# Cordless robotic pool cleaner with wireless charging dock

## Who and why
Owners of private pools want the floor, walls and waterline cleaned with no trailing cable, and without fishing the machine out with a pole. A consumer brand sells it and has it made under contract.

## Cleaning
- Floor, vertical walls and waterline, at 0.15 m/s or more
- Moves at least 5 L/s of water and holds back particles over 200 µm
- Carries 2 kg (2 L) of wet debris, emptied from above
- 4 hours on a charge; recharged within 5 hours
- Waits at the surface when it has finished

## Size and handling
- Robot at most 500 × 480 × 260 mm and 12 kg dry
- Parked on its dock, the handle is at least 400 mm above the deck
- Handle takes 200 N, the robot lifted out full of water
- An open lid takes a 10 N push at its free edge
- Owner can replace the worn scrubbing surfaces

## Environment and safety
- IP68 at 3 m depth; chlorine, salt to 5,000 ppm, full sun
- A 5.6 mm child's finger cannot reach moving parts through the water outlet
- Dock takes the supplied 24 V adapter with its 5.5 × 2.1 mm barrel plug

## Making it
- 100,000 a year
- Factory cost of US$260 or less, dock included
- The maker is a plastics moulder that assembles by hand
- Moulds may have straight slides, but no collapsing or unscrewing cores
- No shimming or selective fitting on the line

# The design

## What the pool asks for

Four hours is the first limit. A pack of six cells in series, 21.6 V and 10 Ah, holds 216 Wh, so the average draw may be 216 / 4 = 54 W. I allow 38 W for the pump on the floor, 9 W for tracks and brushes and 4 W for electronics: 51 W. On a wall the pump may take 50 W for short spells.

At 3 m the water presses with 0.03 N/mm². The handle sees 200 N, about twice the dry weight. In water the robot should be only slightly heavy, because a wall climber has to carry whatever weight is left.

## Choices that set the layout

| Question | Chosen | Alternative, and why it loses |
|---|---|---|
| Running gear | Two tracks | Four wheels of the same 131 mm leave 320 − 131 = 189 mm of belly open, 9.5 mm above the floor, to ground on a step |
| Scrubbing drive | Rollers geared to the track wheels | Two more 420 g gearmotors, each with its own shaft seals: more cost and more leak paths |
| Keeping dry | One 5 L box in a flooded body | A sealed hull of about 320 × 400 × 150 mm displaces 19 L and needs some 9 kg of ballast |
| Waiting at the surface | Two floats blown with air | Holding on with the pump costs 50 W, and the robot sinks when the pack is flat |
| Parking | Tail down, leaning at 60° | Lying flat, the handle's underside is 184 mm above the robot's ground line, far short of 400 mm |

## One motor moves a track and two brushes

Each gearmotor gives 0.8 N m at 100 rpm. A 14-tooth pinion drives a 52-tooth ring inside the rear wheel, so the wheel turns at 27 rpm. It has 38 grooves at 10 mm pitch: 0.38 m × 26.9 / 60 = 0.17 m/s. With 2.7 N m left at each driven wheel after losses, both tracks pull 2 × 2.7 / 0.0605 = 89 N, less what the brushes take.

The pinion tooth carries 0.8 / 0.014 = 57 N and bends with 57 / (12 × 2 × 0.28) = 8.5 N/mm², 17 at the motor's peak; acetal stands some 20. All four wheels have such a ring, and in each a pinion turns a half roller at 100 rpm. Its fins move at 0.40 m/s against a travel of 0.17 m/s, so they scrub.

The motor sits in the dry box and the pinion in the chassis. Since the line may not shim them, an Oldham coupling takes up the offset between the two mouldings. Moulded crush ribs centre the motor on its seals.

The TPU belt is moulded 0.75 % short, and its own stretch tensions it at an estimated 30 N. That saves a tensioner, if aged belts prove to keep enough of it.

## Water through the filter

Water enters through a 150 × 25 mm mouth, passes a 150 µm mesh and leaves at the top. The 66 mm impeller has a pitch of about 52 mm. Between its 24 mm hub and its tips lie 2,970 mm², so at 2,500 rpm it would move 41.7 × 52 × 2,970 = 6.4 L/s without slip. I expect 5.8 L/s.

That jet leaves at about 1.95 m/s and presses the robot on the wall with 5.8 × 1.95 ≈ 11 N. I estimate 0.6 kg of weight in water, or 6 N, so the tracks need a friction of about 0.5. Grip sets the limit on a wall; the motors have plenty in hand.

Three rings at the foot of the outlet's vanes lie 5.1 mm apart. Inside the smallest ring the vanes curve away from the cross bar at two places. A 5.6 mm probe that touches ring and vane there has its middle 4.4 mm from the bar's. Beside a plain 2.6 mm bar it needs only 1.3 + 2.8 = 4.1 mm and would slip through, so the bar's foot reaches out 2.2 mm at both places: 2.2 + 2.8 = 5.0 mm, and no more than 5.2 mm passes.

A 9 mm weep hole in the chassis floor and two 12 × 2.4 mm slots over the rear rollers let the last water out. Left open, they would also let water in past the mesh, through some 120 mm², so each has a silicone flap underneath that suction closes. A squeezed foam ring fills the gap between the depth sensor's collar and the dry box, where even 0.3 mm would leak.

## Keeping 3 m of water out

The pressure on the 256 × 172 mm cover adds up to 1,320 N. Two pillars, each moulded half on the cover and half on the box's floor, meet once the cover has sunk 0.4 mm, and then carry part of it. A 3 mm silicone cord lies in a 2.3 mm groove under twenty screws. Each of the three driven shafts has two lip seals. The pump motor bolts to a 2 mm aluminium plate bonded under the cover, which passes its heat to the water.

## Rising and diving

The floats hold about 1.5 L together. Nose up on a wall, air can fill them only down to their flooding holes, an estimated 1.2 L. A 2.5 L/min diaphragm pump does that in some 29 s once the nose, where it draws its air, is out of the water. A 5/2 valve reverses the flow for the next dive, so the air is drawn out even if the robot heels. Two 0.21 kg steel weights low in the tail half keep it upright.

## Parked and lifted

On the dock the handle is 460 mm up. The two axles stand over y = 0 and 160 mm, well inside the dock's feet at −72 and 276 mm. The coils face each other across 7.8 mm of plastic and air.

## Materials and processes

At 100,000 a year moulds pay for nearly everything. Most walls carry 0.6 to 1° of draft, and side holes lie in line with straight slides.

| Pieces | Material | Process |
|---|---|---|
| Chassis, nose, shell, side covers, outlet, sonar horn, dock body and back | ASA, for sun | Injection moulding |
| Handle frame, lid, key case | PC-ABS | Injection moulding |
| Key support, light guide, tail insert | PC | Injection moulding |
| Dry box, its cover, board carrier | PC-ABS V0 | Injection moulding |
| Wheels, pinions, guide wheels, roller supports, lid catch | Acetal | Injection moulding |
| Wheel caps, pinion bushes | HDPE | Injection moulding |
| Couplings, motor seats, hinges, pin keepers | PBT-GF30 | Injection moulding |
| Impeller, duct, handle grip | PP-GF30 | Injection moulding |
| Basket and its lid | PP | Injection moulding, mesh welded in |
| Dock legs | PA6-GF30 | Injection moulding |
| Tracks; brush wraps | TPU; TPE | Injection moulding |
| Roller cores | ABS | Moulded over their shafts |
| Gasket, flaps, key skin | Silicone | Pressed |
| Floats | HDPE | Blow moulding |
| Roller shafts; trim weights | 316 stainless | Turned; sawn |
| Heat spreader | Aluminium 5052 | Stamped |

## Bought parts and leads

Motors, pack, coils, charging modules, seals, sonars, air pump and valve are bought. Battery and motor leads stay in the dry box. Keys, sonars and valve plug into four sealed M8 sockets on its cover, so the box can be closed and leak-tested by itself.

## Assembly and service

Motors, pack and boards go into the box, then the cover with its pump. Flaps, rollers, valve and weights go into the chassis, followed by the box. Bushes, couplings, pinions, wheels, tracks and snap-on side covers come from the flanks. Floats drop in, and six screws hold the top.

The owner opens the lid and lifts out the basket. The brush wraps are slit and hook into their cores, so they change in place.

## Check against the brief

- **Size:** met; 451 × 435 × 233 mm over cleats and guide wheels, of 500 × 480 × 260.
- **Dry mass:** met; 10.5 kg by estimate, of 12.
- **Speed:** met at 21.6 V; 0.17 m/s at rated motor speed, against 0.15. A pack down to 18 V may give only 0.14, which calls for a faster motor winding.
- **Walls and waterline:** to be tested. Grip is thin, and a basket of sand may pull the robot off: 2 kg of it, wet, add some 10 N in water and ask for a friction of 16 / 11 = 1.5, so the pump must press harder.
- **Flow:** to be tested; 5.8 L/s expected on a wall, and 5.8 × 2,300 / 2,500 = 5.3 L/s on the floor, where 38 W turn the pump at 2,300 rpm.
- **Filter and debris:** missed in part. The mesh stops 150 µm, but an open 26 × 2 mm vent under the handle lets some water in past it, as do the lid catch's slot, and gaps of about 1 mm beside the side covers' twelve hooks and of 0.4 mm round the basket's throat. Before release the vent needs a flap that suction closes, shaped to the curved wall there, and the rest must be sealed without hindering catch, hooks or basket; the model has neither that flap nor these seals. Whether the last water and air still get out, and what the seams let in, must be tried in a tank of sandy water. The basket holds 2.0 L below its rim; the lid's hooks, by which 2 kg are lifted out, are to be tested.
- **Run time:** to be tested. 216 / 51 gives 4.2 h on the floor, but little is kept for an ageing pack, and walls take 63 W. With over a quarter of the time there it falls short, so the pack must grow.
- **Recharge:** to be tested; 10 Ah / 3 A = 3.3 h, plus the tapering end.
- **Waiting at the surface:** to be tested. The trim rests on estimated masses, and the weights' length must be set in a tank. With 2 kg of sand it weighs 1.6 kg in water, more than 1.2 L of air lifts: larger floats are needed.
- **Parked handle:** met; 460 mm, against 400.
- **200 N lift:** to be tested. The grip alone sees about 10 MPa; eight frame screws average 25 N, the front ones more.
- **Lid push:** to be tested; 10 N × 270 mm puts 1.35 N m on each hinge.
- **Scrubbing surfaces:** met; changed in place.
- **IP68 at 3 m, salt, chlorine and sun:** to be tested. Chlorine attacks acetal, and sun PC-ABS; pieces that fail in ageing need another material.
- **Child's finger:** met; the outlet passes no more than 5.2 mm, against 5.6.
- **Adapter:** plug and voltage met; 5.5 × 2.1 mm jack, 24 V. The buyer has yet to say whether it gives the transmitter's 88 / 24 = 3.7 A, for which the jack must be rated too.
- **Moulds and fitting:** met; straight slides only, no shims.
- **Cost:** not costed; a priced parts list with labour must show the US$260. Geared rollers, plain plastic bearings and the self-tensioning belt serve it.

Two more points stay open. Most ribs and bosses keep sharp feet, where a dropped robot may crack first; they need the 1 mm radius that others have. A jammed track has no clutch, only the motor's current limit, which must be set to spare gears and coupling.

design.py (build123d, millimetres) builds the pieces and their assembly, and ends with product, the parts list, where each made piece names the folder of its shop programs. Its other words: bodies: what moves as one, the first standing still; joins: how the copies of a body hold; joints: a tree, each at 0 in the pose drawn; after: joints that move first; holds_by: the pair that keeps a setting, or hand, or load; stops: copies that meet at the end of a range; couples: gears, screws, belts and cables; cables: drawn only; order: each copy with the way it comes from, and how far; show: about six seconds of the product at work; comes_out: pulls right out; limbs: a latch, tab or flap that bends as part of its piece; yearly: how many are made in a year; spec: the ratings, loads, sizes and flows of such a product; drives: what moves each axis; tools: tool points with their payload. Part 1 of 4:

FILE: design.py
"""Cordless tracked pool cleaner, standing tail down on its wireless dock."""

import functools
import math

from build123d import *


# The robot's own frame: X to its right, Y forward to the handle, Z up from the cleats' ground line.
# Pieces that lie on its flanks are built with their z pointing outward and their x forward.

# ---- Moulding practice
DRAFT = math.tan(math.radians(1))
FINE_DRAFT = math.tan(math.radians(0.6))  # bosses, ribs, bores and teeth
SHUT_OFF = math.tan(math.radians(3.5))  # where cavity and core shut on each other
GATE_RELIEF = (10, 0.6)  # across and deep: takes the vestige of a gate
WALL = 2.5
COVE, SMALL_COVE = WALL / 2, 1  # radii in the hidden corners where walls meet
PILOT = 0.8  # of a thread-forming screw's diameter
SMALL, MEDIUM, LARGE = 2.9, 3.5, 4.2  # the three sizes of thread-forming screw
PRESS = 0.08  # interference on the diameter

# ---- Pose on the dock
LEAN = 60
DOCKED_AXLE_HEIGHT = 104

# ---- Tracks and wheels
WHEELBASE = 320
AXLE_Z = 65.5
TRACK_X, TRACK_WIDTH = 182, 36
BELT = 4
CLEAT_HEIGHT, CLEAT_ROOT, CLEAT_TIP = 3, 4.6, 3.2
CLEATS, FIRST_CLEAT = 50, 14
BELT_SPAN = WHEELBASE - 3.8  # as moulded; the wheels stretch it by 0.75 %, to its pitch and to 30 N in each run
BELT_R = AXLE_Z - CLEAT_HEIGHT - BELT
WHEEL_TEETH, LUGS = 38, 102  # both at a pitch of 10 on the stretched belt's middle line
LUG_HEIGHT, LUG_ROOT, LUG_TIP, LUG_PLAY = 5, 5.6, 2.2, 0.3  # the belt's inner teeth, on its outer half
RAIL_HALF, RAIL_ROOT, RAIL_GUSSETS = 120, 3.2, (-96, -64, -20, 20, 64, 96)  # the lower run slides under this rail
WHEEL_X, WHEEL_WIDTH, WHEEL_WEB, SPOKES = 181.5, 33, 3, 6
HUB_D, HUB_BORE, HUB_END = 35, 29, 8.5
STUB_D, STUB_END = 23.2, 190.5  # at its tip
MODULE, RING_TEETH, PINION_TEETH, BACKLASH = 2, 52, 14, 0.3
RING_ADDENDUM = 1.3  # short, to clear the pinion's root
GEAR_CENTRES = MODULE * (RING_TEETH - PINION_TEETH) / 2
PINION_ANGLE = 45
PINION_X, PINION_WIDTH, JOURNAL_D = 165.2, 12, 14
BUSH_D, BUSH_X, BUSH_END, BUSH_SEAT, BUSH_BARB = 18, 163.5, 143, 6.2, 3
SHAFT_D, SHAFT_FLAT, SHAFT_END = 8, 7, 156  # the rollers' shafts
TANG, TANG_X, TANG_END = 4.5, 137.5, 145  # the two flats of a gearmotor's shaft
COUPLING_D, COUPLING_FACE, COUPLING_END, COUPLING_FLOAT = 13, 148, 154, 0.6
PINION_WEB = 3
MOTOR_Y = -WHEELBASE / 2 + GEAR_CENTRES * math.cos(math.radians(PINION_ANGLE))
MOTOR_Z = AXLE_Z + GEAR_CENTRES * math.sin(math.radians(PINION_ANGLE))

# ---- Rollers
ROLLER_Y = WHEELBASE + MOTOR_Y
ROLLER_Z = 2 * AXLE_Z - MOTOR_Z
ROLLER_R, FINS, FIN_LEAD = 38.6, 18, 6  # the fins reach the ground line, and lean so that they fold under next to no load
BRUSH_STRETCH, CORE_BARB = 0.2, 0.22  # on each side of the core
CORE_WALL, CORE_SLOT, BRUSH_SLIT = 2, 7, 1.2  # at the core's ends
ROLLER_X, CORE_LENGTH, CORE_FLATS, CORE_WEB = 73, 128, 44, 3
SHAFT_START, ROLLER_FLAT = 0.5, 40
SUPPORT_WIDTH, SUPPORT_SCREWS = 16, (-7, 7)

# ---- Side covers and guide wheels
COVER_X, COVER_R, COVER_DEPTH, COVER_BEVEL = 200.5, 58.5, 7, 6
RIDGE_FROM, RIDGE_TO, RIDGE_WIDTH, RIDGE_HEIGHT = -172, 100, 16, 1.2
GUIDE_Y, GUIDE_X, GUIDE_D, GUIDE_WIDTH, GUIDE_RIBS = 197, 203.5, 28, 10, 16
POD_R, PIN_D, PIN_LENGTH = 17, 3, 16
KEEPER_SCREWS, KEEPER_DROP, KEEPER_PLATE = [(0, -20), (0, 20)], 5, 3
COVER_HOOKS = [(y, z) for y in (-76, 0, 76) for z in (-24, 24)]  # the catching edges of their windows in the chassis
COVER_HOOK_WIDTH, COVER_BARB = 12, 0.9
COVER_POSTS = [(y, z) for y in (-40, 40) for z in (-38, 38)]
POST_D = 9

# ---- The upper body's skin
DOME = [(154, 3), (243, 52), (230, 23), (249, 51), (200, 65)]  # tail to nose: height on the middle line, and fall to the side
DOME_HALF_LENGTH, DOME_HALF_WIDTH = 220, 190
SEAM_Z = 135.5  # where the shell stands on the chassis
FOOT = [(0, -217), (55, -215.5), (105, -212), (140, -205), (161, -191), (171, -168), (178, -125), (182, -66), (184, 0), (184, 60), (182, 114), (178, 153), (164, 178), (130, 195), (80, 206), (0, 212)]
BROW = [(0, -176), (45, -174), (85, -168), (115, -159), (138, -146), (152, -125), (161, -96), (166, -50), (169, 5), (168, 62), (165, 114), (157, 146), (145, 170), (120, 188), (78, 202), (0, 209)]
TUCK = [(144, 0), (156, 0.33), (168, 0.67), (180, 1), (197, 1.34), (218, 1.7)]  # from the crease up: height, and how far from foot to brow
OPENING = [(0, -146), (40, -145), (70, -143), (92, -137), (106, -126), (117, -104), (128, -64), (134, -15), (136, 35), (135, 90), (130, 128), (122, 153), (107, 170), (80, 178), (40, 181), (0, 182)]
SKIRT = [(-230, 178), (-185, 178), (-162, 178.5), (-143, 182), (-120, 186.5), (-53, 192), (7, 190), (62, 184), (96, 176), (114, 161), (127, 128)]  # the frame's lower edge, from the side
ARCH = [(132, 128), (130.5, 145), (126, 160), (110, 179), (65, 191), (0, 195)]  # under the handle, from ahead
SCOOP = [(130, 175, 122), (150, 157, 123), (175, 146, 124), (205, 139.5, 125), (240, 136, 126)]  # height, back, half width
FRAME_WALL, SKIN_GAP = 2.2, 0.2
FRAME_SCREWS = [(144, 87), (148, -23), (122, -128), (45, -155)]
GRIP_SCREWS = [(30, 194), (88, 187)]
GRIP = [(0, 185, 204, 26), (30, 184, 203, 26), (60, 183, 200, 26), (88, 180, 194, 27), (104, 176, 189, 29), (116, 168, 182, 34)]  # x, back, front, and depth below the top surface
TRAY_Z = 180  # the shell's floor under the lid
RECESS = (76, -205, -181, 6.5)  # in the tail: width, from, to, depth
SCOOP_VENT = (26, 2, 152)  # lets the air out from under the shell: width, length, y
SONAR_Y, SONAR_Z, HORN_D, NICHE_X = 144.5, 155.5, 33, 150
SONAR_D, SONAR_THREAD, HORN_KEY = 21, 16, 11

# ---- Lid, keys and outlet
LID_GAP, LID_FRONT = 1.8, [(0, 141.5), (60, 139.5), (100, 134.5), (140, 121)]
NOTCH = [(33, -170, 0), (35.5, -143, 0), (43, -95, 150), (41.5, -57, 17), (0, -54.5, 200)]
BEZEL_DEPTH = 2
KEY_BAR = [(0, -43, 500), (46.5, -45, 3), (43.5, -24, 16), (0, -22, 300)]
KEY_PITCH = 29
STRIP = [(0, -50.5, 500), (39, -52, 1.2), (39, -49.3, 1.2), (0, -47.8, 500)]
OUTLET_Y, OUTLET_D, VANES = -97, 68, 12
OUTLET_HUB, BAR_DEPTH = (18, 6.5), 5  # the cross bar lies this far under the bezel
BAR_FOOT = 2.2  # from the bar's middle, where the vanes curve away from it: keeps a 5.6 mm probe out
GUARD_RINGS, GUARD_WALL, VANE_Z = (15.5, 21.8, 28.1), 1.2, 179
GRILLE_SCREWS = [(32, -67)]
HINGE_X, HINGE_Y, HINGE_Z, LID_SWING = 55, -128, 197.3, 98
FORK, KNUCKLE, KNUCKLE_D = 14, 6.6, 6.8  # widths of the lid's arm and of the block between its cheeks
ARM_TAIL, ARM_WEB, ARM_DEPTH, ARM_TOP = 11.8, 20, 8.5, HINGE_Z + 2  # behind, ahead of and under the axis
ARM_SCREWS, BLOCK_SCREWS = (-85, -71), (-112, -94)  # along y
CATCH_Y, CATCH_Z, CATCH_WIDTH, CATCH_SCREWS = 137.5, 212, 56, [(18, 123.5)]
CATCH_LEAF, CATCH_BARB, TONGUE, LEDGE_Z, CATCH_SWING = 1.2, 1.2, 20, 176, 4
LID_RESTS, REST_Z = [(116, 15)], 198
KEY_CASE = (106, 41, 6, 0, -35)
KEY_CASE_TOP, KEY_BOARD_Z, GUIDE_PLATE = 210, 201, 3.6
KEY_FLANGE, KEY_BEAD, KEY_SEAL = 1.5, 0.6, 1.7  # flange and bead are squeezed into this gap, by a fifth
KEY_WINDOW, KEY_WEBS, SUPPORT_WALL = 11, (14.5, 48), 1.8  # the water bears on the skin over these windows only
KEY_POSTS, KEY_OUTLET = [(44, -35)], (-29, -35)
KEY_EARS = [(x, y) for x in (18, 44) for y in (-59.5, -10.5)] + [(57, -35)]

# ---- Chassis
TUB_WALL, SIDE_X, FLOOR_Z, SKID_Z, HOOD_Z, FRONT_Y = 3, 161, 12, 9.5, 80, 170
TAIL, TAIL_DRAFT = [(0, -212.5, 1150), (165, -199, 46)], 1.5 * DRAFT
CHEEK_R = 61
TAIL_SCREWS, SCOOP_SCREWS = [(146, -171)], [(42, 161), (100, 161)]  # the shell's: from below, and from above under the handle
NOSE_SCREWS = [(78, 4), (140, 4)]  # from the front sonar
NOSE_REACH, NOSE_BROW, NOSE_ROUND = 38, 27, 22  # ahead of the front wall: its lower edge, and its rounded upper one
AIR_INTAKE, AIR_SLOTS = (120, -2), (-12, -7, -2)  # behind slots in the nose, the first part to leave the water on a wall
FRONT_SONAR_Z = 114
INTAKE_Y, INTAKE = 76, (150, 25)
DRAINS, DRAIN = [(68, -116)], (30, 18)
WEEP, WEEP_D, TAIL_WEEPS = (0, 22), 9, [(30, -202.3)]  # let the last water out, on the ground and on the dock
WEEP_FLAP, WEEP_STUDS = (18, 22), [(-5, 7), (5, 7)]  # one flap fits all three weeps
WEIGHT, WEIGHTS, WEIGHT_RESTS = (20, 54, 25), [(140, -107)], (-19, 19)  # low and aft beside the dry box: the robot dives with the floats' necks up, and rights itself
STUD_D = 4  # the rubber studs of the flaps
POST_X = 175  # where the side covers' posts meet the chassis's

# ---- Dry box and pump
BOX_WALL, BOX_FOOT, BOX_RIM = 3.5, 21, 132
BOX_HALF, BOX_BACK, BOX_FRONT, BOX_CORNER = 128, -158, 14, 10
BOX_FEET = [(108, -8), (108, -118)]
EAR = 7.5  # from the box's wall to the screws of its cover
CORNER_EAR = (BOX_CORNER + EAR) / math.sqrt(2) - BOX_CORNER
BOX_EARS = [(43.5 * k, y) for k in range(-2, 3) for y in (BOX_BACK - EAR, BOX_FRONT + EAR)] + [(side * (BOX_HALF + EAR), y) for side in (1, -1) for y in (-106, -65, -24)]
BOX_EARS += [(side * (BOX_HALF + CORNER_EAR), y) for side in (1, -1) for y in (BOX_BACK - CORNER_EAR, BOX_FRONT + CORNER_EAR)]
PILLARS, PILLAR_D, PILLAR_Z = [(60, -70.2)], 10, 78  # half on the floor and half on the cover, they bear the water's pressure
PILLAR_GAP = 0.4  # more than both mouldings scatter, so that the rim seats first; the water closes it
CORD, GROOVE_DEPTH, GROOVE_WIDTH = 3, 2.3, 4
COVER_Z = BOX_RIM + BOX_WALL
MOTOR_D, MOTOR_LENGTH, MOTOR_FACE, MOTOR_PCD, MOTOR_PILOT = 36, 90, 120, 28, 22
MOTOR_SEAT, SEAT_PLAY, CRUSH_RIB, CRADLE_X = (28, 38), 0.3, 1.2, 45
SEAL_D, SEAL_WIDTH, SEAL_X = 16, 5, 126
COIL_Y, COIL_D, COIL_HEIGHT, POCKET_Z = -88, 80, 6, 12
COIL_DISH = COIL_D + 2 * BOX_WALL + 1.8  # in the chassis's floor
RECEIVER, RECEIVER_AT, RECEIVER_Z = (60, 40), (-72, -98), 33  # the charging module beside the coil
RECEIVER_SCREWS = [(x, y) for x in (-26, 26) for y in (-16, 16)]
BATTERY, BATTERY_Y, BATTERY_PAD = (150, 70, 55), -29, (130, 50, 3)
BATTERY_Z = BOX_FOOT + BOX_WALL + 2  # its foam pad is squeezed by a third
CARRIER_Z = BATTERY_Z + BATTERY[2]
CARRIER_FEET, CARRIER_FOOT_Z = [(84, -52), (84, -10)], 38
BOARD, BOARD_X, BOARD_Y, BOARD_Z = (106, 66), 57, -30, 92
BOARD_HOLES, LAMINATE = [(x, y) for x in (-49, 49) for y in (-29, 29)], 1.6
POWER_SOCKETS = {"left motor": (-31, -27), "right motor": (-6, -27), "pump": (15.5, -27), "battery": (33.5, -27), "receiver": (46.5, 16), "air pump": (-48, 5), "valve": (-48, 15), "link": (24, 27.5)}
MAIN_SOCKETS = {"link": (-26, 28), "leak": (-32, -27), "depth": (-20, -27), "keys": (0, -27), "side sonar": (20, -27), "front sonar": (35, -27)}
AIR_PUMP, AIR_PUMP_SCREWS, AIR_PUMP_D, AIR_PUMP_LENGTH = (-92, -91), (-21, 21), 27, 57  # it hangs under the cover, and its two ports pass through it
AIR_PORTS, AIR_PORT_D, AIR_PORT_TOP, PORT_CORD, HOSE_D, TWIN_D = (-7, 7), 5, 15, 1.5, 6, 1.2
DEPTH_SENSOR, LEAK_PROBE, RELIEF_VALVE = (92, -88), (62, -112), (97, -34)
SENSOR_RING = (22, 18.4, 2)  # foam between the box and the chassis's collar, which squeezes it by a quarter
SOCKETS = {"keys": (52, -34), "side sonar": (56, -91), "front sonar": (84, -91), "valve": (-52, -34)}  # in the cover, for M8 plugs to IEC 61076-2-104
SPREADER, SPREADER_T = [(118, -150, 4), (118, -117, 4), (42, -117, 4), (42, 4, 4)], 2
PUMP_D, PUMP_LENGTH, PUMP_FACE, PUMP_PCD, PUMP_PILOT = 57, 70, BOX_RIM - SPREADER_T, 39, 25
IMPELLER_D, IMPELLER_Z, IMPELLER_HEIGHT, BLADES, PUMP_SHAFT_END = 66, 156, 19, 4, 169
DUCT_Z, DUCT_POSTS = 152, [(33, OUTLET_Y - 33), (33, OUTLET_Y + 33)]

# ---- Basket and floats
BASKET, BASKET_TOP, BASKET_FOOT, BASKET_WALL, BASKET_TAPER = (190, 84, 14), 190, 17, 2, 7
BASKET_GRIP_Z = 221
THROAT_Z, THROAT_LAND, MESH = 45, 12, 0.3
INTAKE_STUDS = [(x, INTAKE_Y - 19) for x in (-55, 0, 55)]
FLAP = 1.5
FLOAT_X, FLOAT_WIDTH, FLOAT_WALL = 130, 44, 1.6
FLOAT_BACK, FLOAT_FRONT, FLOAT_FOOT, FLOAT_TOP = 24, 126, FLOOR_Z + TUB_WALL, 176  # it stands beside the basket,
FLOAT_TAIL, FLOAT_ARM = -116, 144  # and reaches back over the dry box
FLOAT = [(FLOAT_BACK, FLOAT_FOOT, 14), (FLOAT_FRONT, FLOAT_FOOT, 14), (FLOAT_FRONT, 136, 14), (104, FLOAT_TOP, 14), (FLOAT_TAIL, FLOAT_TOP, 14), (FLOAT_TAIL, FLOAT_ARM, 14), (FLOAT_BACK, FLOAT_ARM, 6)]
NECK_D, NECK_ROOT, NECK_Z, FLOOD_D, FLOOD_Z = 5.6, 105, 167, 10, 35
VALVE, VALVE_Z, VALVE_SCREWS = (-71, 137), 99, [(-8, 21), (8, 21)]  # it turns the air pump's flow round, so that both floats flood however the robot heels

# ---- Dock, in the floor's frame
DOCK_WALL, DOCK_HALF, DOCK_FRONT, DOCK_CORNER = 2.8, 151, -92, 22
DOCK_FLOOR_Z = 1.5
DOCK_LEVELS = [(-5, -0.1, -0.1), (43, 0.8, 0.8), (92, 4, 21), (240, 15, 25)]  # height, and how far sides and front have come in
DOCK_BROW = [(0, 83.5, 1200), (200, 97)]  # the front wall's upper edge, from ahead
DOCK_SILL, PANEL_BACK, PANEL_END = 54, -55, 20  # the last two in the robot's frame
TROUGH = (-31, 52, 26, 139.5)  # for the rear rollers: from, to, floor and half width
SPOUTS, SPOUT_D = [(60, 10)], 9  # drain what drips into the trough
DOCK_SCREWS = [(110, -58, 60), (60, 68, 82), (70, 168, 188)]  # x, y and the height of the seat
LEG_X, LEG_WIDTH, STRUT_WIDTH, LEG_RECESS = 128, 36, 12, 4.5  # its outer face
LEG_SEATS = [(84, 28, LEG_WIDTH), (138, 118, STRUT_WIDTH)]  # y, z and width of the two sockets
LEG = [(73, 1.5, 0), (133, 1.5, 2), (151, 11, 5), (236, 11, 5), (254, 1.5, 2), (298, 1.5, 1), (298, 21, 14), (149, 108, 6), (149, 118, 0), (127, 118, 0), (127, 92, 6), (226, 36, 1.5), (235, 35.5, 1.5), (235, 28, 1.5), (73, 28, 0)]
JACK = (0, 104, 74)
SENDER, SENDER_Y, SENDER_Z = (120, 44), -60, 13  # the transmitter module
SENDER_SCREWS = [(x, y) for x in (-55, 55) for y in (-17, 17)]
FEET, FOOT_D = [(130, -72), (130, 52), (LEG_X - 14, 276)], 14


# ======================================================================== shapes that recur
def both_sides(points):
    return [(side * x, *rest) for x, *rest in points for side in (1, -1)]


def either_side(*xs):
    return [side * x for x in xs for side in (1, -1)]


def symmetric(half):
    """A closed outline from its right half, which runs forward."""
    return [*half, *((-x, *rest) for x, *rest in reversed(half) if x)]


def oblong(width, length, radius, x=0, y=0):
    return [(x + i * width / 2, y + j * length / 2, radius) for i, j in ((1, -1), (1, 1), (-1, 1), (-1, -1))]


def outline(corners, inset=0.0, z=0.0):
    """The anticlockwise polygon (x, y, corner radius), moved inward by inset, as a wire at height z."""
    points, runs = [Vector(c[0], c[1], z) for c in corners], []
    for k, corner in enumerate(corners):
        before, after = (points[k] - points[k - 1]).normalized(), (points[(k + 1) % len(points)] - points[k]).normalized()
        turn = math.atan2(before.cross(after).Z, before.dot(after))
        inward = Vector(0, 0, 1).cross(before + after).normalized()
        tip = points[k] + inward * (inset / math.cos(turn / 2))
        radius = max(corner[2] - inset * math.copysign(1, turn), 0.2) if len(corner) > 2 and corner[2] else 0
        reach = radius * math.tan(abs(turn) / 2)
        crown = tip + inward * math.copysign(radius * (1 / math.cos(turn / 2) - 1), turn)
        runs.append((tip - before * reach, crown, tip + after * reach, radius))
    edges = []
    for (start, crown, end, radius), following in zip(runs, runs[1:] + runs[:1]):
        if radius:
            edges.append(Edge.make_three_point_arc(start, crown, end))
        if (following[0] - end).length > 1e-4:
            edges.append(Edge.make_line(end, following[0]))
    return Wire(edges)


def stack(corners, *levels):
    """The solid through one outline at several (z, inset)."""
    return Solid.make_loft([outline(corners, inset, z) for z, inset in levels], ruled=True)


def drafted(corners, root, tip, inset=0.0, draft=DRAFT):
    """The outline at height root, narrowing toward height tip."""
    return stack(corners, (root, inset), (tip, inset + draft * abs(tip - root)))


def flaring(corners, z0, z1, at, inset=0.0, draft=DRAFT):
    """The outline at height at, widening upward."""
    return stack(corners, *((z, inset + draft * (at - z)) for z in (z0, z1)))


def prism(corners, z0, z1, inset=0.0):
    return Solid.extrude(Face(outline(corners, inset, z0)), (0, 0, z1 - z0))


def across(corners, x0, x1, inset=0.0):
    """A side view (y, z, corner radius), drawn out along x."""
    return prism(corners, x0, x1, inset).moved(Plane.YZ.location)


def block(x0, x1, y0, y1, z0, z1):
    return Solid.make_box(abs(x1 - x0), abs(y1 - y0), abs(z1 - z0), Plane((min(x0, x1), min(y0, y1), min(z0, z1))))


def cone(at, z0, d0, z1, d1):
    plane = Plane((at[0], at[1], z0), x_dir=(1, 0, 0), z_dir=(0, 0, z1 - z0))
    return Solid.make_cylinder(d0 / 2, abs(z1 - z0), plane) if d0 == d1 else Solid.make_cone(d0 / 2, d1 / 2, abs(z1 - z0), plane)


def rod(at, d, z0, z1):
    return cone(at, z0, d, z1, d)


def boss(at, d, root, tip):
    """A round boss, or the pin that cores a hole: d at its tip, drafted toward its root."""
    return cone(at, root, d + 2 * FINE_DRAFT * abs(tip - root), tip, d)


def pilot(at, screw, mouth, floor):
    """The hole for a thread-forming screw, with its lead-in."""
    way, r = math.copysign(1, floor - mouth), PILOT * screw / 2
    points = [(0, mouth - way), (r + 0.4, mouth - way), (r + 0.4, mouth), (r, mouth + way * 0.6), (r - 0.009 * abs(floor - mouth), floor), (0, floor)]
    return Solid.revolve(Face(Wire.make_polygon([(x, 0, z) for x, z in points])), 360, Axis.Z).moved(Location((at[0], at[1], 0)))


def clearance(at, screw, z0, z1):
    return rod(at, screw + 0.4, z0, z1)


def coved_boss(at, d, tip):
    """A boss that stands on z = 0, with a radius round its foot."""
    foot = boss(at, d, -1, tip) + rod(at, d + 5 * SMALL_COVE, -1, 0)
    return foot.fillet(SMALL_COVE, creases(foot))


def gate_relief(at, z):
    """A dimple in a face that looks up."""
    d, depth = GATE_RELIEF
    return cone(at, z - depth, d, z + depth, d + 6 * depth)


def rib(x0, x1, y0, y1, root, tip):
    return drafted(oblong(abs(x1 - x0), abs(y1 - y0), 0, (x0 + x1) / 2, (y0 + y1) / 2), root, tip, draft=FINE_DRAFT)


def creases(solid, hollow=True):
    """The edges along which two faces meet in a sharp corner: the hollow ones, or those that stand out."""
    first, found = {}, ShapeList()
    for face in solid.faces():
        for edge in face.edges():
            normal = face.normal_at(edge @ 0.5)
            other = first.setdefault(edge, normal)
            if normal.get_angle(other) > 50 and (normal.cross(other).dot(edge % 0.5) < 0) == hollow:
                found.append(edge)
    return found


def at_height(edges, z):
    return edges.filter_by(Plane.XY).filter_by_position(Axis.Z, z - 0.01, z + 0.01)


def clear_of_ends(edges, solid):
    """Of these edges, those that do not lie where an oversize solid is cut off."""
    box = solid.bounding_box()
    return edges.filter_by_position(Axis.X, box.min.X + 1, box.max.X - 1).filter_by_position(Axis.Y, box.min.Y + 1, box.max.Y - 1)


def hexagon(flats, z0, z1):
    return prism([tuple(polar(flats / math.sqrt(3), k * math.pi / 3))[:2] for k in range(6)], z0, z1)


def outward(x, y, z):
    """A place on a flank of the robot: z points outward, x forward."""
    return Plane((x, y, z), x_dir=(0, 1, 0), z_dir=(math.copysign(1, x), 0, 0)).location


def stadium(radius, span=WHEELBASE):
    return oblong(span + 2 * radius, 2 * radius, radius)


def flatted(d, flats, z):
    """The section of a shaft with one flat, which faces +x."""
    x = flats - d / 2
    y = math.sqrt(d * d / 4 - x * x)
    return Wire([Edge.make_three_point_arc((x, y, z), (-d / 2, 0, z), (x, -y, z)), Edge.make_line((x, -y, z), (x, y, z))])


def polar(radius, angle, z=0.0):
    return Vector(radius * math.cos(angle), radius * math.sin(angle), z)


def involute(teeth, inner, outer, thicker, z, phase=0.0):
    """Teeth of 20 degrees between two radii; thicker is added to each tooth on the pitch circle."""
    pitch = MODULE * teeth / 2
    base = pitch * math.cos(math.radians(20))
    roll = lambda r: math.tan(a := math.acos(min(base / r, 1))) - a
    half = lambda r: (math.pi * MODULE / 2 + thicker) / (2 * pitch) + roll(pitch) - roll(r)
    foot = max(inner, base)
    flank, edges = (foot, (foot + outer) / 2, outer), []
    for k in range(teeth):
        middle = math.radians(phase) + 2 * math.pi * k / teeth
        rising, falling = ([polar(r, middle + way * half(r), z) for r in flank] for way in (-1, 1))
        edges += [Edge.make_three_point_arc(*rising), Edge.make_line(rising[2], falling[2]), Edge.make_three_point_arc(*falling[::-1])]
        gap = [falling[0], polar(foot, middle + 2 * math.pi / teeth - half(foot), z)]
        if foot > inner:
            gap[1:1] = [p * (inner / foot) + Vector(0, 0, z * (1 - inner / foot)) for p in gap]
        edges += [Edge.make_line(a, b) for a, b in zip(gap, gap[1:])]
    return Wire(edges)


def shrunk(points, inset, z):
    """A polygon of plain points, moved inward."""
    return outline([(p.X, p.Y) for p in points], inset, z)


# ======================================================================== running gear
def on_belt(s, radius):
    """The place at length s along the belt, forward from the top of the rear wheel; its y points outward."""
    turns, s = divmod(s, BELT_SPAN + math.pi * radius)
    bend = max(s - BELT_SPAN, 0) / radius
    return Rot(0, 0, 180 * turns) * Pos(min(s, BELT_SPAN) - BELT_SPAN / 2, 0) * Rot(0, 0, -math.degrees(bend)) * Pos(0, radius)


def belt_pitch(radius, count):
    return (2 * BELT_SPAN + 2 * math.pi * radius) / count


def tooth_section(root, tip, height, z, shy, low=0.0):
    return Wire.make_polygon([(-root / 2 + shy, -1, z), (root / 2 - shy, -1, z), (tip / 2 - shy, height - shy - low, z), (-tip / 2 + shy, height - shy - low, z)])


def cleat():
    """Across the belt, drafted from the middle, with sloping ends."""
    half = TRACK_WIDTH / 2 - 0.3
    shy = FINE_DRAFT * half
    ends = [(half - 1, shy, 0), (half, shy + 0.4, CLEAT_HEIGHT / 2)]
    rows = [*((-z, *rest) for z, *rest in ends[::-1]), (0, 0, 0), *ends]
    return Solid.make_loft([tooth_section(CLEAT_ROOT, CLEAT_TIP, CLEAT_HEIGHT, *row) for row in rows], ruled=True)


def lug():
    """Its square ends guide the belt: the inner one at the wheels' drums and the rail, the outer one at the side cover's rim."""
    length = TRACK_WIDTH / 2 - 0.2
    return Solid.make_loft([tooth_section(LUG_ROOT, LUG_TIP, LUG_HEIGHT, z, FINE_DRAFT * z) for z in (0, length)], ruled=True)


def make_track():
    half, middle, back = TRACK_WIDTH / 2, BELT_R + BELT / 2, BELT_R + BELT
    shy = FINE_DRAFT * half
    with BuildPart() as track:
        add(stack(stadium(back, BELT_SPAN), (-half, shy), (0, 0), (half, shy)))
        add(stack(stadium(BELT_R, BELT_SPAN), (-half, -shy), (0, 0), (half, -shy)), mode=Mode.SUBTRACT)
        with Locations([on_belt(FIRST_CLEAT + k * belt_pitch(back, CLEATS), back) for k in range(CLEATS)]):
            add(cleat())
        with Locations([on_belt(BELT_SPAN / 2 + k * belt_pitch(middle, LUGS), middle) * Pos(0, -BELT / 2) * Rot(0, 0, 180) for k in range(LUGS)]):
            add(lug())
    return track.part


def make_wheel():  # a drum over the ring gear, and grooves for the lugs on the outer half
    half, web = WHEEL_WIDTH / 2, WHEEL_WEB / 2
    pitch = MODULE * RING_TEETH / 2
    root, groove, land = pitch + 1.2 * MODULE, BELT_R - LUG_HEIGHT - LUG_PLAY, BELT_R - 0.02
    mouth, bottom = LUG_ROOT / 2 + LUG_PLAY, LUG_TIP / 2 + 1
    rim = [polar(r, math.pi / 2 + 2 * math.pi * k / WHEEL_TEETH + s / r) for k in range(WHEEL_TEETH) for r, s in ((land, -mouth), (groove, -bottom), (groove, bottom), (land, mouth))]
    shy, windows_end = FINE_DRAFT * half, GEAR_CENTRES - JOURNAL_D / 2
    with BuildPart() as wheel:
        add([cone((0, 0), 0, 2 * BELT_R, -half, 2 * (BELT_R - shy)), Solid.make_loft([shrunk(rim, 0, 0), shrunk(rim, shy, half)], ruled=True)])
        add(Solid.make_loft([involute(RING_TEETH, pitch - RING_ADDENDUM + more, root + more, BACKLASH / 2 + 3 * more, z, PINION_ANGLE) for z, more in ((-half, shy), (-web, 0))], ruled=True), mode=Mode.SUBTRACT)  # ring gear
        add(boss((0, 0), 2 * (groove - 2.2), half, web), mode=Mode.SUBTRACT)
        with PolarLocations(0, RING_TEETH, PINION_ANGLE + 180 / RING_TEETH):  # a flute behind each tooth evens the wall, and drains the belt
            add(drafted([(BELT_R - 2.2, -0.8), (BELT_R + 0.5, -1.8), (BELT_R + 0.5, 1.8), (BELT_R - 2.2, 0.8)], -half, -web, draft=FINE_DRAFT), mode=Mode.SUBTRACT)
        with BuildSketch() as windows:
            Circle(windows_end)
            Circle(HUB_D / 2 + 4, mode=Mode.SUBTRACT)
            with PolarLocations(pitch / 2, SPOKES):
                Rectangle(pitch, 12, mode=Mode.SUBTRACT)
            fillet(windows.vertices(), 2.5)
        extrude(amount=web, both=True, mode=Mode.SUBTRACT)
        add([boss((0, 0), HUB_D, 0, -half), boss((0, 0), HUB_D, 0, HUB_END)])
        with PolarLocations(0, SPOKES):
            add(rib(HUB_D / 2 - 1, groove - 1.5, -0.9, 0.9, web - 0.5, web + 4))
        add(boss((0, 0), HUB_BORE, HUB_END, -half), mode=Mode.SUBTRACT)
    return wheel.part


def make_wheel_cap():  # a bearing sleeve on the stub axle, whose flange keeps the wheel on
    sleeve = STUB_END - (WHEEL_X - WHEEL_WIDTH / 2) - 0.3
    with BuildPart() as cap:
        add(boss((0, 0), HUB_BORE - 0.25, 0, -sleeve))
        with BuildSketch():
            Circle(HUB_D / 2 + 1)
        extrude(amount=WALL)
        chamfer(cap.edges().group_by(Axis.Z)[0], 0.5)
        add(boss((0, 0), STUB_D + 0.2, -sleeve, 0), mode=Mode.SUBTRACT)
        add(clearance((0, 0), LARGE, 0, WALL), mode=Mode.SUBTRACT)
    return cap.part


def pinion_blank(end):
    """The teeth, and the journal, which runs in to x = end."""
    pitch = MODULE * PINION_TEETH / 2
    root, journal, shy = pitch - 1.25 * MODULE, end - PINION_X, FINE_DRAFT * PINION_WIDTH
    with BuildPart() as blank:
        add(Solid.make_loft([involute(PINION_TEETH, root - less, pitch + MODULE - less, -BACKLASH / 2 - 2.2 * less, z) for z, less in ((0, 0), (PINION_WIDTH, shy))], ruled=True))
        add(cone((0, 0), PINION_WIDTH, 2 * root - 4.6, WALL, 2 * root - 5.1), mode=Mode.SUBTRACT)
        add(cone((0, 0), 0, JOURNAL_D, journal, JOURNAL_D + 2 * FINE_DRAFT * journal))
        chamfer(blank.edges().group_by(Axis.Z)[0], 0.5)
    return blank.part


def make_pinion():  # on a roller's shaft
    journal, seat = BUSH_END + 0.5 - PINION_X, SHAFT_END - PINION_X
    with BuildPart() as pinion:
        add(pinion_blank(BUSH_END + 0.5))
        add(boss((0, 0), 8.6, WALL, seat + PINION_WEB), mode=Mode.SUBTRACT)  # room for the screw's head
        add(Solid.make_loft([flatted(SHAFT_D + more, SHAFT_FLAT + more, z) for z, more in ((journal, 0.9), (journal + 0.5, 0.3), (seat, 0.06))], ruled=True), mode=Mode.SUBTRACT)
        add(clearance((0, 0), 4, seat, seat + PINION_WEB), mode=Mode.SUBTRACT)
    return pinion.part


def make_drive_pinion():  # runs in its bush alone; the coupling's tongue slides in its slot, and the wheel's web keeps it in
    mouth, floor, nose = COUPLING_FACE + 0.3 - PINION_X, COUPLING_END + 0.3 - PINION_X, WHEEL_X - WHEEL_WEB / 2 - 0.3 - PINION_X
    with BuildPart() as pinion:
        add([pinion_blank(COUPLING_FACE + 0.3), cone((0, 0), 1, JOURNAL_D - 0.5, nose, JOURNAL_D - 1.2)])
        add(cone((0, 0), nose, 9.4, floor + PINION_WEB, 8.4), mode=Mode.SUBTRACT)
        add(stack(oblong(2 * JOURNAL_D, TANG, 0), (mouth, -0.5), (mouth + 0.6, -0.09), (floor, -0.02)), mode=Mode.SUBTRACT)
    return pinion.part


def tang_pocket():
    """The shaft's flats slide in it along y."""
    depth = TANG_END + 0.2 - TANG_X
    return stack(oblong(TANG, SHAFT_D + 2 * COUPLING_FLOAT, 2), (0, -0.45), (0.6, -0.12), (depth, -0.04))


def make_coupling():  # an Oldham coupling: the motor's shaft takes no side load, and need not be in line with the bush
    face, end = COUPLING_FACE - TANG_X, COUPLING_END - TANG_X
    with BuildPart() as coupling:
        add(cone((0, 0), 0, COUPLING_D, end, COUPLING_D - 2 * FINE_DRAFT * end))
        add([block(-COUPLING_D, COUPLING_D, -COUPLING_D, COUPLING_D, face, end) - rib(-COUPLING_D, COUPLING_D, -TANG / 2 - 0.05, TANG / 2 + 0.05, face, end), tang_pocket()], mode=Mode.SUBTRACT)
    return coupling.part


def barb_grooves():
    """The ways by which the mould reaches the bush's barbs, through its flange; their three open sides lean."""
    wedge = flaring(oblong(BUSH_D + 6, BUSH_BARB + 0.1, 0), -BUSH_SEAT, 2, -BUSH_SEAT, draft=SHUT_OFF)
    return [wedge & rib(side * (BUSH_D / 2 - 0.45), side * BUSH_D, -BUSH_BARB, BUSH_BARB, 2, -BUSH_SEAT) for side in (1, -1)]


def make_pinion_bush():  # two barbs snap in behind the chassis's wall
    length, bore, r = BUSH_X - BUSH_END, JOURNAL_D + 0.25, BUSH_D / 2
    barb = [(r - 0.8, -BUSH_SEAT - 4), (r + 0.45, -BUSH_SEAT - 0.6), (r + 0.45, -BUSH_SEAT), (r - 0.8, -BUSH_SEAT)]
    with BuildPart() as bush:
        with BuildSketch(Plane.XZ):
            Polygon((bore / 2 + 0.4, 1.4), (bore / 2, 1), (bore / 2 - FINE_DRAFT * length, -length), (r - 0.6, -length), (r + PRESS / 2 - FINE_DRAFT * (length - 0.6), 0.6 - length),
                    (r + PRESS / 2, 0), (r + 2, 0), (r + 2, 1.4), align=None)
        revolve(axis=Axis.Z)
        add(barb_grooves(), mode=Mode.SUBTRACT)
        with PolarLocations(0, 2):
            add(prism(barb, -BUSH_BARB / 2, BUSH_BARB / 2).moved(Rot(90, 0, 0)))
    return bush.part


def make_roller_shaft():
    length = SHAFT_END - SHAFT_START
    with BuildPart() as shaft:
        Cylinder(SHAFT_D / 2, length, align=(Align.CENTER, Align.CENTER, Align.MAX))
        chamfer(shaft.edges().filter_by(GeomType.CIRCLE), 0.5)
        add(block(SHAFT_FLAT - SHAFT_D / 2, SHAFT_D, -SHAFT_D, SHAFT_D, -ROLLER_FLAT, 0), mode=Mode.SUBTRACT)
        add([rod((0, 0), 4, 0, -TAP_DEPTH), rod((0, 0), TAP_DRILL, 0, -DRILL_DEPTH), cone((0, 0), -DRILL_DEPTH, TAP_DRILL, -DRILL_DEPTH - TAP_DRILL / 2 / math.tan(math.radians(70)), 0)], mode=Mode.SUBTRACT)
    return shaft.part


TAP_DRILL, TAP_DEPTH, DRILL_DEPTH = 3.3, 9, 12  # M4 in the end of each shaft and in each trim weight
CORE_SECTION = [(*tuple(polar(CORE_FLATS / 2 / math.cos(math.pi / 8), (k + 0.5) * math.pi / 4))[:2], 7) for k in range(8)]


def make_roller_core():  # moulded over its shaft
    half, web, thrust = CORE_LENGTH / 2, CORE_WEB / 2, BUSH_END - 0.5 - ROLLER_X
    barb = half - 5
    with BuildPart() as core:
        for way in (1, -1):
            add(stack(CORE_SECTION, (0, 0), (way * barb, FINE_DRAFT * barb), (way * (barb + 0.3), FINE_DRAFT * barb - CORE_BARB), (way * half, FINE_DRAFT * half)))  # the barb keeps the brush from sliding off
            add(drafted(CORE_SECTION, way * half, way * web, inset=CORE_WALL + FINE_DRAFT * half, draft=FINE_DRAFT), mode=Mode.SUBTRACT)
            add(boss((0, 0), SHAFT_D + 4.4, 0, way * half))
            with PolarLocations(0, 4, 45):
                add(rib(SHAFT_D / 2, CORE_FLATS / 2 - 1, -1.25, 1.25, 0, way * (half - 4)))
        fillet(creases(core.part), SMALL_COVE)
        add([rib(CORE_FLATS / 4, CORE_FLATS, -CORE_SLOT / 2, CORE_SLOT / 2, way * half, way * web) for way in (1, -1)], mode=Mode.SUBTRACT)  # for the brush's lips
        with PolarLocations(0, 4):
            add(rib(SHAFT_D / 2 - 1, BUSH_D / 2, -1.5, 1.5, 0, thrust))  # thrust ribs against the bush
        add(rod((0, 0), CORE_FLATS + 7, -web, web))
        add(make_roller_shaft().moved(Pos(0, 0, SHAFT_END - ROLLER_X)) + rod((0, 0), 5, 0, SHAFT_END), mode=Mode.SUBTRACT)
    return core.part


BRUSH_LENGTH, SLEEVE_R = (CORE_LENGTH - CORE_WEB) / 2, CORE_FLATS / 2 + 4
FIRST_FIN, FIN_REACH = 150 / FINS, math.sqrt(ROLLER_R ** 2 - (FIN_LEAD + 0.8) ** 2)  # degrees from the slit, and to its tip


def brush_sleeve():
    return cone((0, 0), 0, 2 * SLEEVE_R, BRUSH_LENGTH, 2 * (SLEEVE_R - FINE_DRAFT * BRUSH_LENGTH))


def brush_slit():
    return rib(CORE_FLATS / 4, CORE_FLATS, -BRUSH_SLIT / 2 - FINE_DRAFT * BRUSH_LENGTH, BRUSH_SLIT / 2 + FINE_DRAFT * BRUSH_LENGTH, 0, BRUSH_LENGTH)


def make_roller_brush():
    """Wraps round the core, and is changed in place: the lip along each edge of its slit hooks under the core's wall."""
    under, stem = CORE_FLATS / 2 - FINE_DRAFT * CORE_LENGTH / 2 - CORE_WALL - 0.05, CORE_SLOT / 2 - 0.05
    lips = [(under - 2.7, -stem - 2.2), (under, -stem - 2.2), (under, -stem), (SLEEVE_R - 2, -stem), (SLEEVE_R - 2, stem), (under, stem), (under, stem + 2.2), (under - 2.7, stem + 2.2)]
    fin = [(SLEEVE_R - 1.5, -1.6), (FIN_REACH, FIN_LEAD - 1.3, 0.9), (FIN_REACH, FIN_LEAD + 1.3, 0.9), (SLEEVE_R - 1.5, 1.6)]
    with BuildPart() as brush:
        add(brush_sleeve())
        for start, short in ((FIRST_FIN, 0), (FIRST_FIN + 360 / FINS, 10)):  # long and short fins in turn
            with PolarLocations(0, FINS // 2, start):
                add(drafted(fin, 0, BRUSH_LENGTH - short, draft=FINE_DRAFT))
        add(drafted(CORE_SECTION, 0, BRUSH_LENGTH, inset=FINE_DRAFT * CORE_WEB / 2 + BRUSH_STRETCH, draft=FINE_DRAFT), mode=Mode.SUBTRACT)
        add(drafted(lips, BRUSH_LENGTH, SMALL_COVE, draft=FINE_DRAFT))  # they end short of the core's cove
        add(brush_slit() & brush_sleeve(), mode=Mode.SUBTRACT)
    return brush.part


def make_roller_support():
    half, top = SUPPORT_WIDTH / 2, HOOD_Z - ROLLER_Z
    with BuildPart() as support:
        add(prism([(-6, 0), (6, 0), (11, top), (-11, top)], -1.4, 1.4))
        add([boss((0, 0), SHAFT_D + 6, 0, way * half) for way in (1, -1)])
        add([rod((x, 0), 7.5, top, top - 13).moved(Rot(-90, 0, 0)) for x in SUPPORT_SCREWS])
        add([pilot((x, 0), MEDIUM, top, top - 11).moved(Rot(-90, 0, 0)) for x in SUPPORT_SCREWS], mode=Mode.SUBTRACT)
        add([boss((0, 0), SHAFT_D + 0.2, way * half, 0) for way in (1, -1)], mode=Mode.SUBTRACT)
        chamfer([e for e in support.edges().filter_by(GeomType.CIRCLE) if abs(e.arc_center.Z) > half - 0.1 and e.radius < SHAFT_D / 2 + 1], 0.4)
    return support.part


def pod(t):
    """The dome over a guide wheel, t under its face."""
    height, foot = GUIDE_X + GUIDE_D / 2 - 1 - COVER_X, COVER_DEPTH - 2 - 1.5 * t
    with BuildPart() as dome:
        with BuildSketch(Plane.XZ):
            with BuildLine():
                Polyline((0, height - t), (0, foot), (POD_R - t, foot))
                Spline((POD_R - t, foot), (0.78 * POD_R - 0.7 * t, height - 3 - 0.8 * t), (0, height - t), tangents=((-0.15, 1), (-1, 0)))
            make_face()
        revolve(axis=Axis.Z)
    return dome.part


def cover_form(t):
    with BuildPart() as form:
        add(stack(stadium(COVER_R), (0, t), (1.6 - 0.5 * t, t + 0.05), (COVER_DEPTH - t, COVER_BEVEL + 0.3 * t)))
        fillet(form.edges().group_by(Axis.Z)[-1], 9 - t)
        with Locations((GUIDE_Y, 0), (-GUIDE_Y, 0)):
            add(pod(t))
    return form.part


def guide_window(x):
    return drafted(oblong(GUIDE_D + 1.4, GUIDE_WIDTH + 0.8, 0, x), 0, COVER_DEPTH + 12, inset=-0.2, draft=FINE_DRAFT)


def hook_places():
    """Where the side cover's hooks catch; the y of each points toward its barb."""
    return [Pos(x, y) * Rot(0, 0, 180 * (y < 0)) for x, y in COVER_HOOKS]


def hook_depth():
    return side_wall_inside(AXLE_Z + COVER_HOOKS[0][1]) - COVER_X


def cover_hook():
    """A blade through the chassis's wall. The back of its barb slopes 60 degrees, so that a firm pull on the cover lets it go."""
    root, catch = COVER_DEPTH - WALL + 0.5, hook_depth()
    blade = [(-2.1, root), (-1.6, catch - 3.3), (-0.4, catch - 3.3), (COVER_BARB - 0.1, catch - 1.1), (COVER_BARB - 0.1, catch - 0.46), (-0.1, catch + 0.06), (-0.1, SIDE_X + 1 - COVER_X), (COVER_BARB, -1), (COVER_BARB + 0.1, root)]
    gusset = across([(-11, root), (-1.5, -30), (-1.5, root)], -5, 5) & rib(-0.9, 0.9, -12, 0, root, -31)
    return (across(blade, -10, 10) & rib(-COVER_HOOK_WIDTH / 2, COVER_HOOK_WIDTH / 2, -5, 5, root, catch - 4)) + gusset

def make_side_cover():
    under, axle, foot = COVER_DEPTH - WALL, GUIDE_X - COVER_X, POST_X - COVER_X
    axles, cap = [(end * WHEELBASE / 2, 0) for end in (1, -1)], STUB_END + WALL + 0.1 - COVER_X
    ridge = [(RIDGE_FROM, 0.05), (RIDGE_FROM + 25, 1), (RIDGE_TO - 25, 1), (RIDGE_TO, 0.05)]
    bow = lambda x, f: Wire([Edge.make_three_point_arc(*((x, y * RIDGE_WIDTH / 2, COVER_DEPTH - 0.3 + (1 - abs(y)) * (RIDGE_HEIGHT * f + 0.2)) for y in (-1, 0, 1))), Edge.make_line((x, RIDGE_WIDTH / 2, COVER_DEPTH - 0.3), (x, -RIDGE_WIDTH / 2, COVER_DEPTH - 0.3))])
    with BuildPart() as cover:
        add(cover_form(0))
        add(cover_form(WALL), mode=Mode.SUBTRACT)
        add(Solid.make_loft([bow(*row) for row in ridge], ruled=True))
        add([rib(-188, 188, y - 0.8, y + 0.8, under + 0.5, 0.5) for y in (-38, 38)] + [rib(x - 0.8, x + 0.8, -50, 50, under + 0.5, 0.5) for x in (-160, -100, -40, 40, 100, 160)])
        add([boss(at, POST_D, under + 0.5, foot) for at in COVER_POSTS] + [boss(at, 15, under + 0.5, cap) for at in axles])  # they bear on the chassis and on the wheel caps
        add([boss(at, 4.6, foot, under - 0.5) for at in COVER_POSTS] + [boss(at, 11.6, cap, under - 0.5) for at in axles], mode=Mode.SUBTRACT)
        with Locations(hook_places()):
            add(cover_hook())
        for x in (GUIDE_Y, -GUIDE_Y):
            bed = axle - PIN_D / 2
            add([rib(x - 6, x + 6, y * (GUIDE_WIDTH / 2 + 0.2), y * (PIN_LENGTH / 2 + 1.3), COVER_DEPTH + 10, bed) & pod(1).moved(Pos(x, 0)).fuse(rod((x, 0), 24, 0, 5)) for y in (1, -1)])  # cheeks that carry the pin
            add([boss((x + dx, dy), 6.5, under + 0.5, bed - KEEPER_DROP) for dx, dy in KEEPER_SCREWS])
            add([pilot((x + dx, dy), SMALL, bed - KEEPER_DROP, under) for dx, dy in KEEPER_SCREWS], mode=Mode.SUBTRACT)
            add(guide_window(x), mode=Mode.SUBTRACT)
            add(prism([(-PIN_D / 2 - 0.15, -1), (PIN_D / 2 + 0.15, -1), (PIN_D / 2 + 0.02, axle + PIN_D / 2 + 0.02), (-PIN_D / 2 - 0.02, axle + PIN_D / 2 + 0.02)], -PIN_LENGTH / 2 - 0.1, PIN_LENGTH / 2 + 0.1).moved(Pos(x, 0) * Rot(90, 0, 0)), mode=Mode.SUBTRACT)
    return cover.part


def make_guide_wheel():
    half, r = GUIDE_WIDTH / 2, GUIDE_D / 2
    tread = [polar(radius, 2 * math.pi * (k + f) / GUIDE_RIBS) for k in range(GUIDE_RIBS) for radius, f in ((r, -0.28), (r, 0.28), (r - 0.6, 0.38), (r - 0.6, 0.62))]
    with BuildPart() as wheel:
        add(Solid.make_loft([shrunk(tread, inset, z) for z, inset in ((-half, 0.1), (0, 0), (half, 0.1))], ruled=True))
        for way in (1, -1):
            add(boss((0, 0), GUIDE_D - 6, way * half, way * 1.2) - boss((0, 0), 7.5, 0, way * half), mode=Mode.SUBTRACT)
        add([boss((0, 0), PIN_D + 0.2, way * half, 0) for way in (1, -1)], mode=Mode.SUBTRACT)
    return wheel.part


def make_pin_keeper():  # a fork round the guide wheel, open toward the track; its two pads hold the pin in its slots
    with BuildPart() as keeper:
        with BuildSketch():
            with Locations((-5.5, 0)):
                RectangleRounded(GUIDE_D - 3, GUIDE_WIDTH + 12, 3)
            SlotCenterToCenter(2 * KEEPER_SCREWS[1][1], 14, rotation=90)
            RectangleRounded(GUIDE_D + 1.4, GUIDE_WIDTH + 1, 1, mode=Mode.SUBTRACT)
            with Locations(KEEPER_SCREWS):
                Circle(SMALL / 2 + 0.2, mode=Mode.SUBTRACT)
        extrude(amount=-KEEPER_PLATE)
        add([rib(-3, 3, y * (GUIDE_WIDTH / 2 + 0.8), y * (GUIDE_WIDTH / 2 + 3), -0.5, KEEPER_DROP) for y in (1, -1)])
    return keeper.part


# ======================================================================== the upper body's skin
def dome_height(x, y):
    t = (y + DOME_HALF_LENGTH) / (2 * DOME_HALF_LENGTH)
    return sum(math.comb(4, k) * t ** k * (1 - t) ** (4 - k) * (z - fall * (x / DOME_HALF_WIDTH) ** 2) for k, (z, fall) in enumerate(DOME))


@functools.cache
def under_dome(depth):
    """All that lies more than depth below the top surface."""
    net = [[(x, (k / 2 - 1) * DOME_HALF_LENGTH, z - depth + (-fall if x else fall)) for x in (-DOME_HALF_WIDTH, 0, DOME_HALF_WIDTH)] for k, (z, fall) in enumerate(DOME)]
    return Solid.extrude(Face.make_bezier_surface(net), (0, 0, -140))


def ring(half):
    """The points of a closed curve from its right half, and their outward normals."""
    points = [Vector(*p) for p in symmetric(half)]
    return points, [((points[(k + 1) % len(points)] - p).normalized() + (p - points[k - 1]).normalized()).cross(Vector(0, 0, 1)).normalized() for k, p in enumerate(points)]


def closed_curve(points, z, like):
    """A smooth closed curve through the points, in spans that are paced as those of like."""
    count, points = len(points), [Vector(p.X, p.Y, z) for p in points]
    span = [(like[(k + 1) % count] - like[k]).length for k in range(count)]
    way = [((points[(k + 1) % count] - p) * (span[k - 1] / span[k]) + (p - points[k - 1]) * (span[k] / span[k - 1])) / (span[k] + span[k - 1]) for k, p in enumerate(points)]
    return Wire([Edge.make_bezier(p, p + way[k] * (span[k] / 3), points[(k + 1) % count] - way[(k + 1) % count] * (span[k] / 3), points[(k + 1) % count]) for k, p in enumerate(points)])


def waterline(share, t, z, steep=0.0):
    """The hull's outline, share of the way from foot to brow and t inside its face."""
    between = [(f[0] + (b[0] - f[0]) * share, f[1] + (b[1] - f[1]) * share) for f, b in zip(FOOT, BROW)]
    (points, normals), foot, brow = ring(between), ring(FOOT)[0], ring(BROW)[0]
    return closed_curve([p - n * (t * math.hypot(1, steep * (f - b).dot(n))) for p, n, f, b in zip(points, normals, foot, brow)], z, brow)


@functools.cache
def hull(t):
    """The walls of the upper body, t inside the frame's face: nearly upright to the crease, sloping above it."""
    steep = [(b[1] - a[1]) / (b[0] - a[0]) for a, b in zip([TUCK[0], *TUCK], [*TUCK[1:], TUCK[-1]])]
    crease = waterline(0, t, TUCK[0][0] - 0.4 * t)
    slope = Solid.make_loft([crease, *(waterline(share, t, z, rate) for (z, share), rate in zip(TUCK[1:], steep[1:]))])
    band = Solid.make_loft([waterline(0, t - 0.5, SEAM_Z - 4), crease], ruled=True)
    return Solid(Shell([*band.faces().sort_by(Axis.Z)[:-1], *slope.faces().sort_by(Axis.Z)[1:]])).fix()


@functools.cache
def opening(wider, draft=2 * DRAFT):
    """The frame's opening, which takes the lid and the hand."""
    (points, normals), middle = ring(OPENING), 205
    return Solid.make_loft([closed_curve([p + n * (wider + draft * (z - middle)) for p, n in zip(points, normals)], z, points) for z in (150, 250)], ruled=True)


def curved_cut(points, closing, plane, start, end):
    curve = Edge.make_spline([(*p, start) for p in points])
    rest = Wire.make_polygon([(*p, start) for p in (points[-1], *closing, points[0])], close=False)
    return Solid.extrude(Face(Wire([curve, *rest.edges()])), (0, 0, end - start)).moved(plane.location)


def frame_cuts(higher=0.0):
    """What the frame leaves open: flanks and tail below its skirt, and the arch under the handle."""
    skirt = curved_cut([(y + higher, z + higher) for y, z in SKIRT], [(SKIRT[0][0], SKIRT[-1][1])], Plane.YZ, -220, 220)
    arch = [(x + higher * bool(x), z + higher) for x, z in ARCH]
    return [skirt, curved_cut([*arch, *((-x, z) for x, z in arch[-2::-1])], [], Plane.XZ, -150, -240)]


def frame_outside():
    with BuildPart() as body:
        add(hull(0))
        add(under_dome(0), mode=Mode.INTERSECT)
        add(opening(0), mode=Mode.SUBTRACT)
        top = body.faces().filter_by(GeomType.BEZIER)[0]
        fillet(top.outer_wire().edges(), 3)
    return body.part


def frame_room(t):
    return (hull(t) & under_dome(t * 1.1)) - opening(t)


def frame_lip(higher=0.0):
    """What is cut from under the lip round the opening; the lip is shallow where it crosses the shell's shoulders."""
    room = opening(FRAME_WALL + 5)
    back, front, level = LIP_RELIEF
    shoulders = flaring(oblong(400, front - back, 0, 0, (back + front) / 2), 150, 250, level, inset=-higher, draft=-SHUT_OFF)
    return [room & under_dome(LIP_DEPTH - higher), room & under_dome(SHELL_TOP - 0.3 - higher) & shoulders]


LIP_DEPTH, FRAME_BOSS = 8, 14  # below the top surface
LIP_RELIEF = (CATCH_Y - 11, 160, 205)  # from and to, at this height; its ends lean
GATE_LAND = 208.4


def side_sonar_axis():
    return Plane((NICHE_X, SONAR_Y, SONAR_Z), x_dir=(0, 1, 0), z_dir=(1, 0, DRAFT)).location


def make_handle_frame():
    with BuildPart() as frame:
        add(frame_outside())
        room = frame_room(FRAME_WALL)
        add(room.fillet(FRAME_WALL / 2, room.faces().filter_by(GeomType.BEZIER)[0].edges()), mode=Mode.SUBTRACT)
        add([*frame_cuts(), *frame_lip(), block(-200, 200, 0, 230, 120, SEAM_Z - 2)], mode=Mode.SUBTRACT)
        add(cone((0, 0), 5, HORN_D - 2, 40, HORN_D).moved(side_sonar_axis()), mode=Mode.SUBTRACT)
        add(block(-6, 6, GATE_LAND - 1.5, GATE_LAND, ARCH[-1][1], ARCH[-1][1] + 2.5))  # a flat land for the gate
        screws = [(at, dome_height(*at)) for at in both_sides(FRAME_SCREWS + GRIP_SCREWS)]
        add([boss(at, 6.5, top + 2, round(top - FRAME_BOSS)) & under_dome(1) for at, top in screws])
        add([pilot(at, SMALL, round(top - FRAME_BOSS), top - 3) for at, top in screws], mode=Mode.SUBTRACT)
    return frame.part


def grip_form(t, top):
    """The handle's underside, t inside its face and reaching up to top below the top surface."""
    def section(x, back, front, depth):
        crown = dome_height(x, (back + front) / 2)
        floor = crown - depth
        return outline([(back + 0.8, floor, 5.5), (front - 0.8, floor, 5.5), (front, crown + 2), (back, crown + 2)], t, x).moved(Plane.YZ.location)
    rows = [(-x, *rest) for x, *rest in GRIP[:0:-1]] + GRIP
    reach = GRIP[-1][0] - 1
    return Solid.make_loft([section(*row) for row in rows]) & under_dome(top) & drafted(oblong(2 * reach, 100, 0, 0, 190), 215, 150, inset=t)


def grip_wells(t):
    return [cone(at, 160, 8.2 + 2 * t, round(dome_height(*at) - FRAME_BOSS) - 2 + t, 7 + 2 * t) for at in both_sides(GRIP_SCREWS)]


def make_handle_grip():
    with BuildPart() as grip:
        add(grip_form(0, LIP_DEPTH - 2))
        add(grip_form(2, 1).cut(*grip_wells(2)), mode=Mode.SUBTRACT)
        add(grip_wells(0) + [clearance(at, SMALL, 160, 215) for at in both_sides(GRIP_SCREWS)], mode=Mode.SUBTRACT)
    return grip.part


def scoop(t):
    return Solid.make_loft([outline(oblong(2 * half, 120, 24, 0, back + 60), -t, z) for z, back, half in SCOOP])


def recess(t):
    width, back, front, depth = RECESS
    return drafted(oblong(width - 2, front - back, 9, 0, (back + front) / 2), 200, 135, inset=-t - 1.2, draft=2 * DRAFT) - hull(SHELL_FACE + depth + t)


SHELL_FACE = FRAME_WALL + SKIN_GAP  # the shell lies this far inside the frame's face
SHELL_TOP = 3  # and this far under the top surface
FINGER_Z = 191  # floor of the finger recess


def shell_form(t, cove=0):
    """The shell as a solid, t inside its face; cove rounds the edges of its top."""
    behind_ridge = flaring(oblong(400, 400, 0, 0, CATCH_Y - 210), TRAY_Z - t, 250, TRAY_Z, inset=-t)
    tray = opening(FRAME_WALL + 1.6 + t) & behind_ridge
    tray = tray.fillet(COVE + t, creases(tray, False).filter_by_position(Axis.Z, 0, 240))
    finger = flaring(oblong(CATCH_WIDTH + 14, 60, 0, 0, CATCH_Y + 10), FINGER_Z - t, 250, FINGER_Z, inset=-t)
    niche = flaring(oblong(60, HORN_D + 4, 3, NICHE_X + 30, SONAR_Y), SEAM_Z + 2.2 - t, 250, SONAR_Z, inset=-t)
    cups = [cone(at, 250, 10 + 2 * t, round(dome_height(*at) - FRAME_BOSS) - t, 8.2 + 2 * t) for at in both_sides(FRAME_SCREWS)]
    cups += [cone(at, 175, 10.6 + 2 * t, SEAM_Z + WALL - 1.1 * t, 9.4 + 2 * t) for at in both_sides(SCOOP_SCREWS)]
    body = under_dome(SHELL_TOP + t * 1.1) - tray - finger
    if cove:
        body = body.fillet(cove, clear_of_ends(creases(body, False), body))
    body &= hull(SHELL_FACE + t)
    if cove:
        body = body.fillet(cove, body.faces().filter_by(GeomType.BEZIER).sort_by(SortBy.AREA)[-1].outer_wire().edges())
    for hollow in (scoop(t), recess(t), niche):
        body -= hollow
    return body.cut(*cups)


def basket_plan(wider=0.0):
    length, width, corner = BASKET
    return oblong(length + 2 * wider, width + 2 * wider, corner + wider, 0, INTAKE_Y)


INSERT_PEGS, OUTLET_HOLE = [(20, -193)], 20


def scoop_vent():
    width, length, y = SCOOP_VENT
    return flaring(oblong(width, length, length / 2 - 0.1, 0, y), 148, 175, 158, draft=FINE_DRAFT)
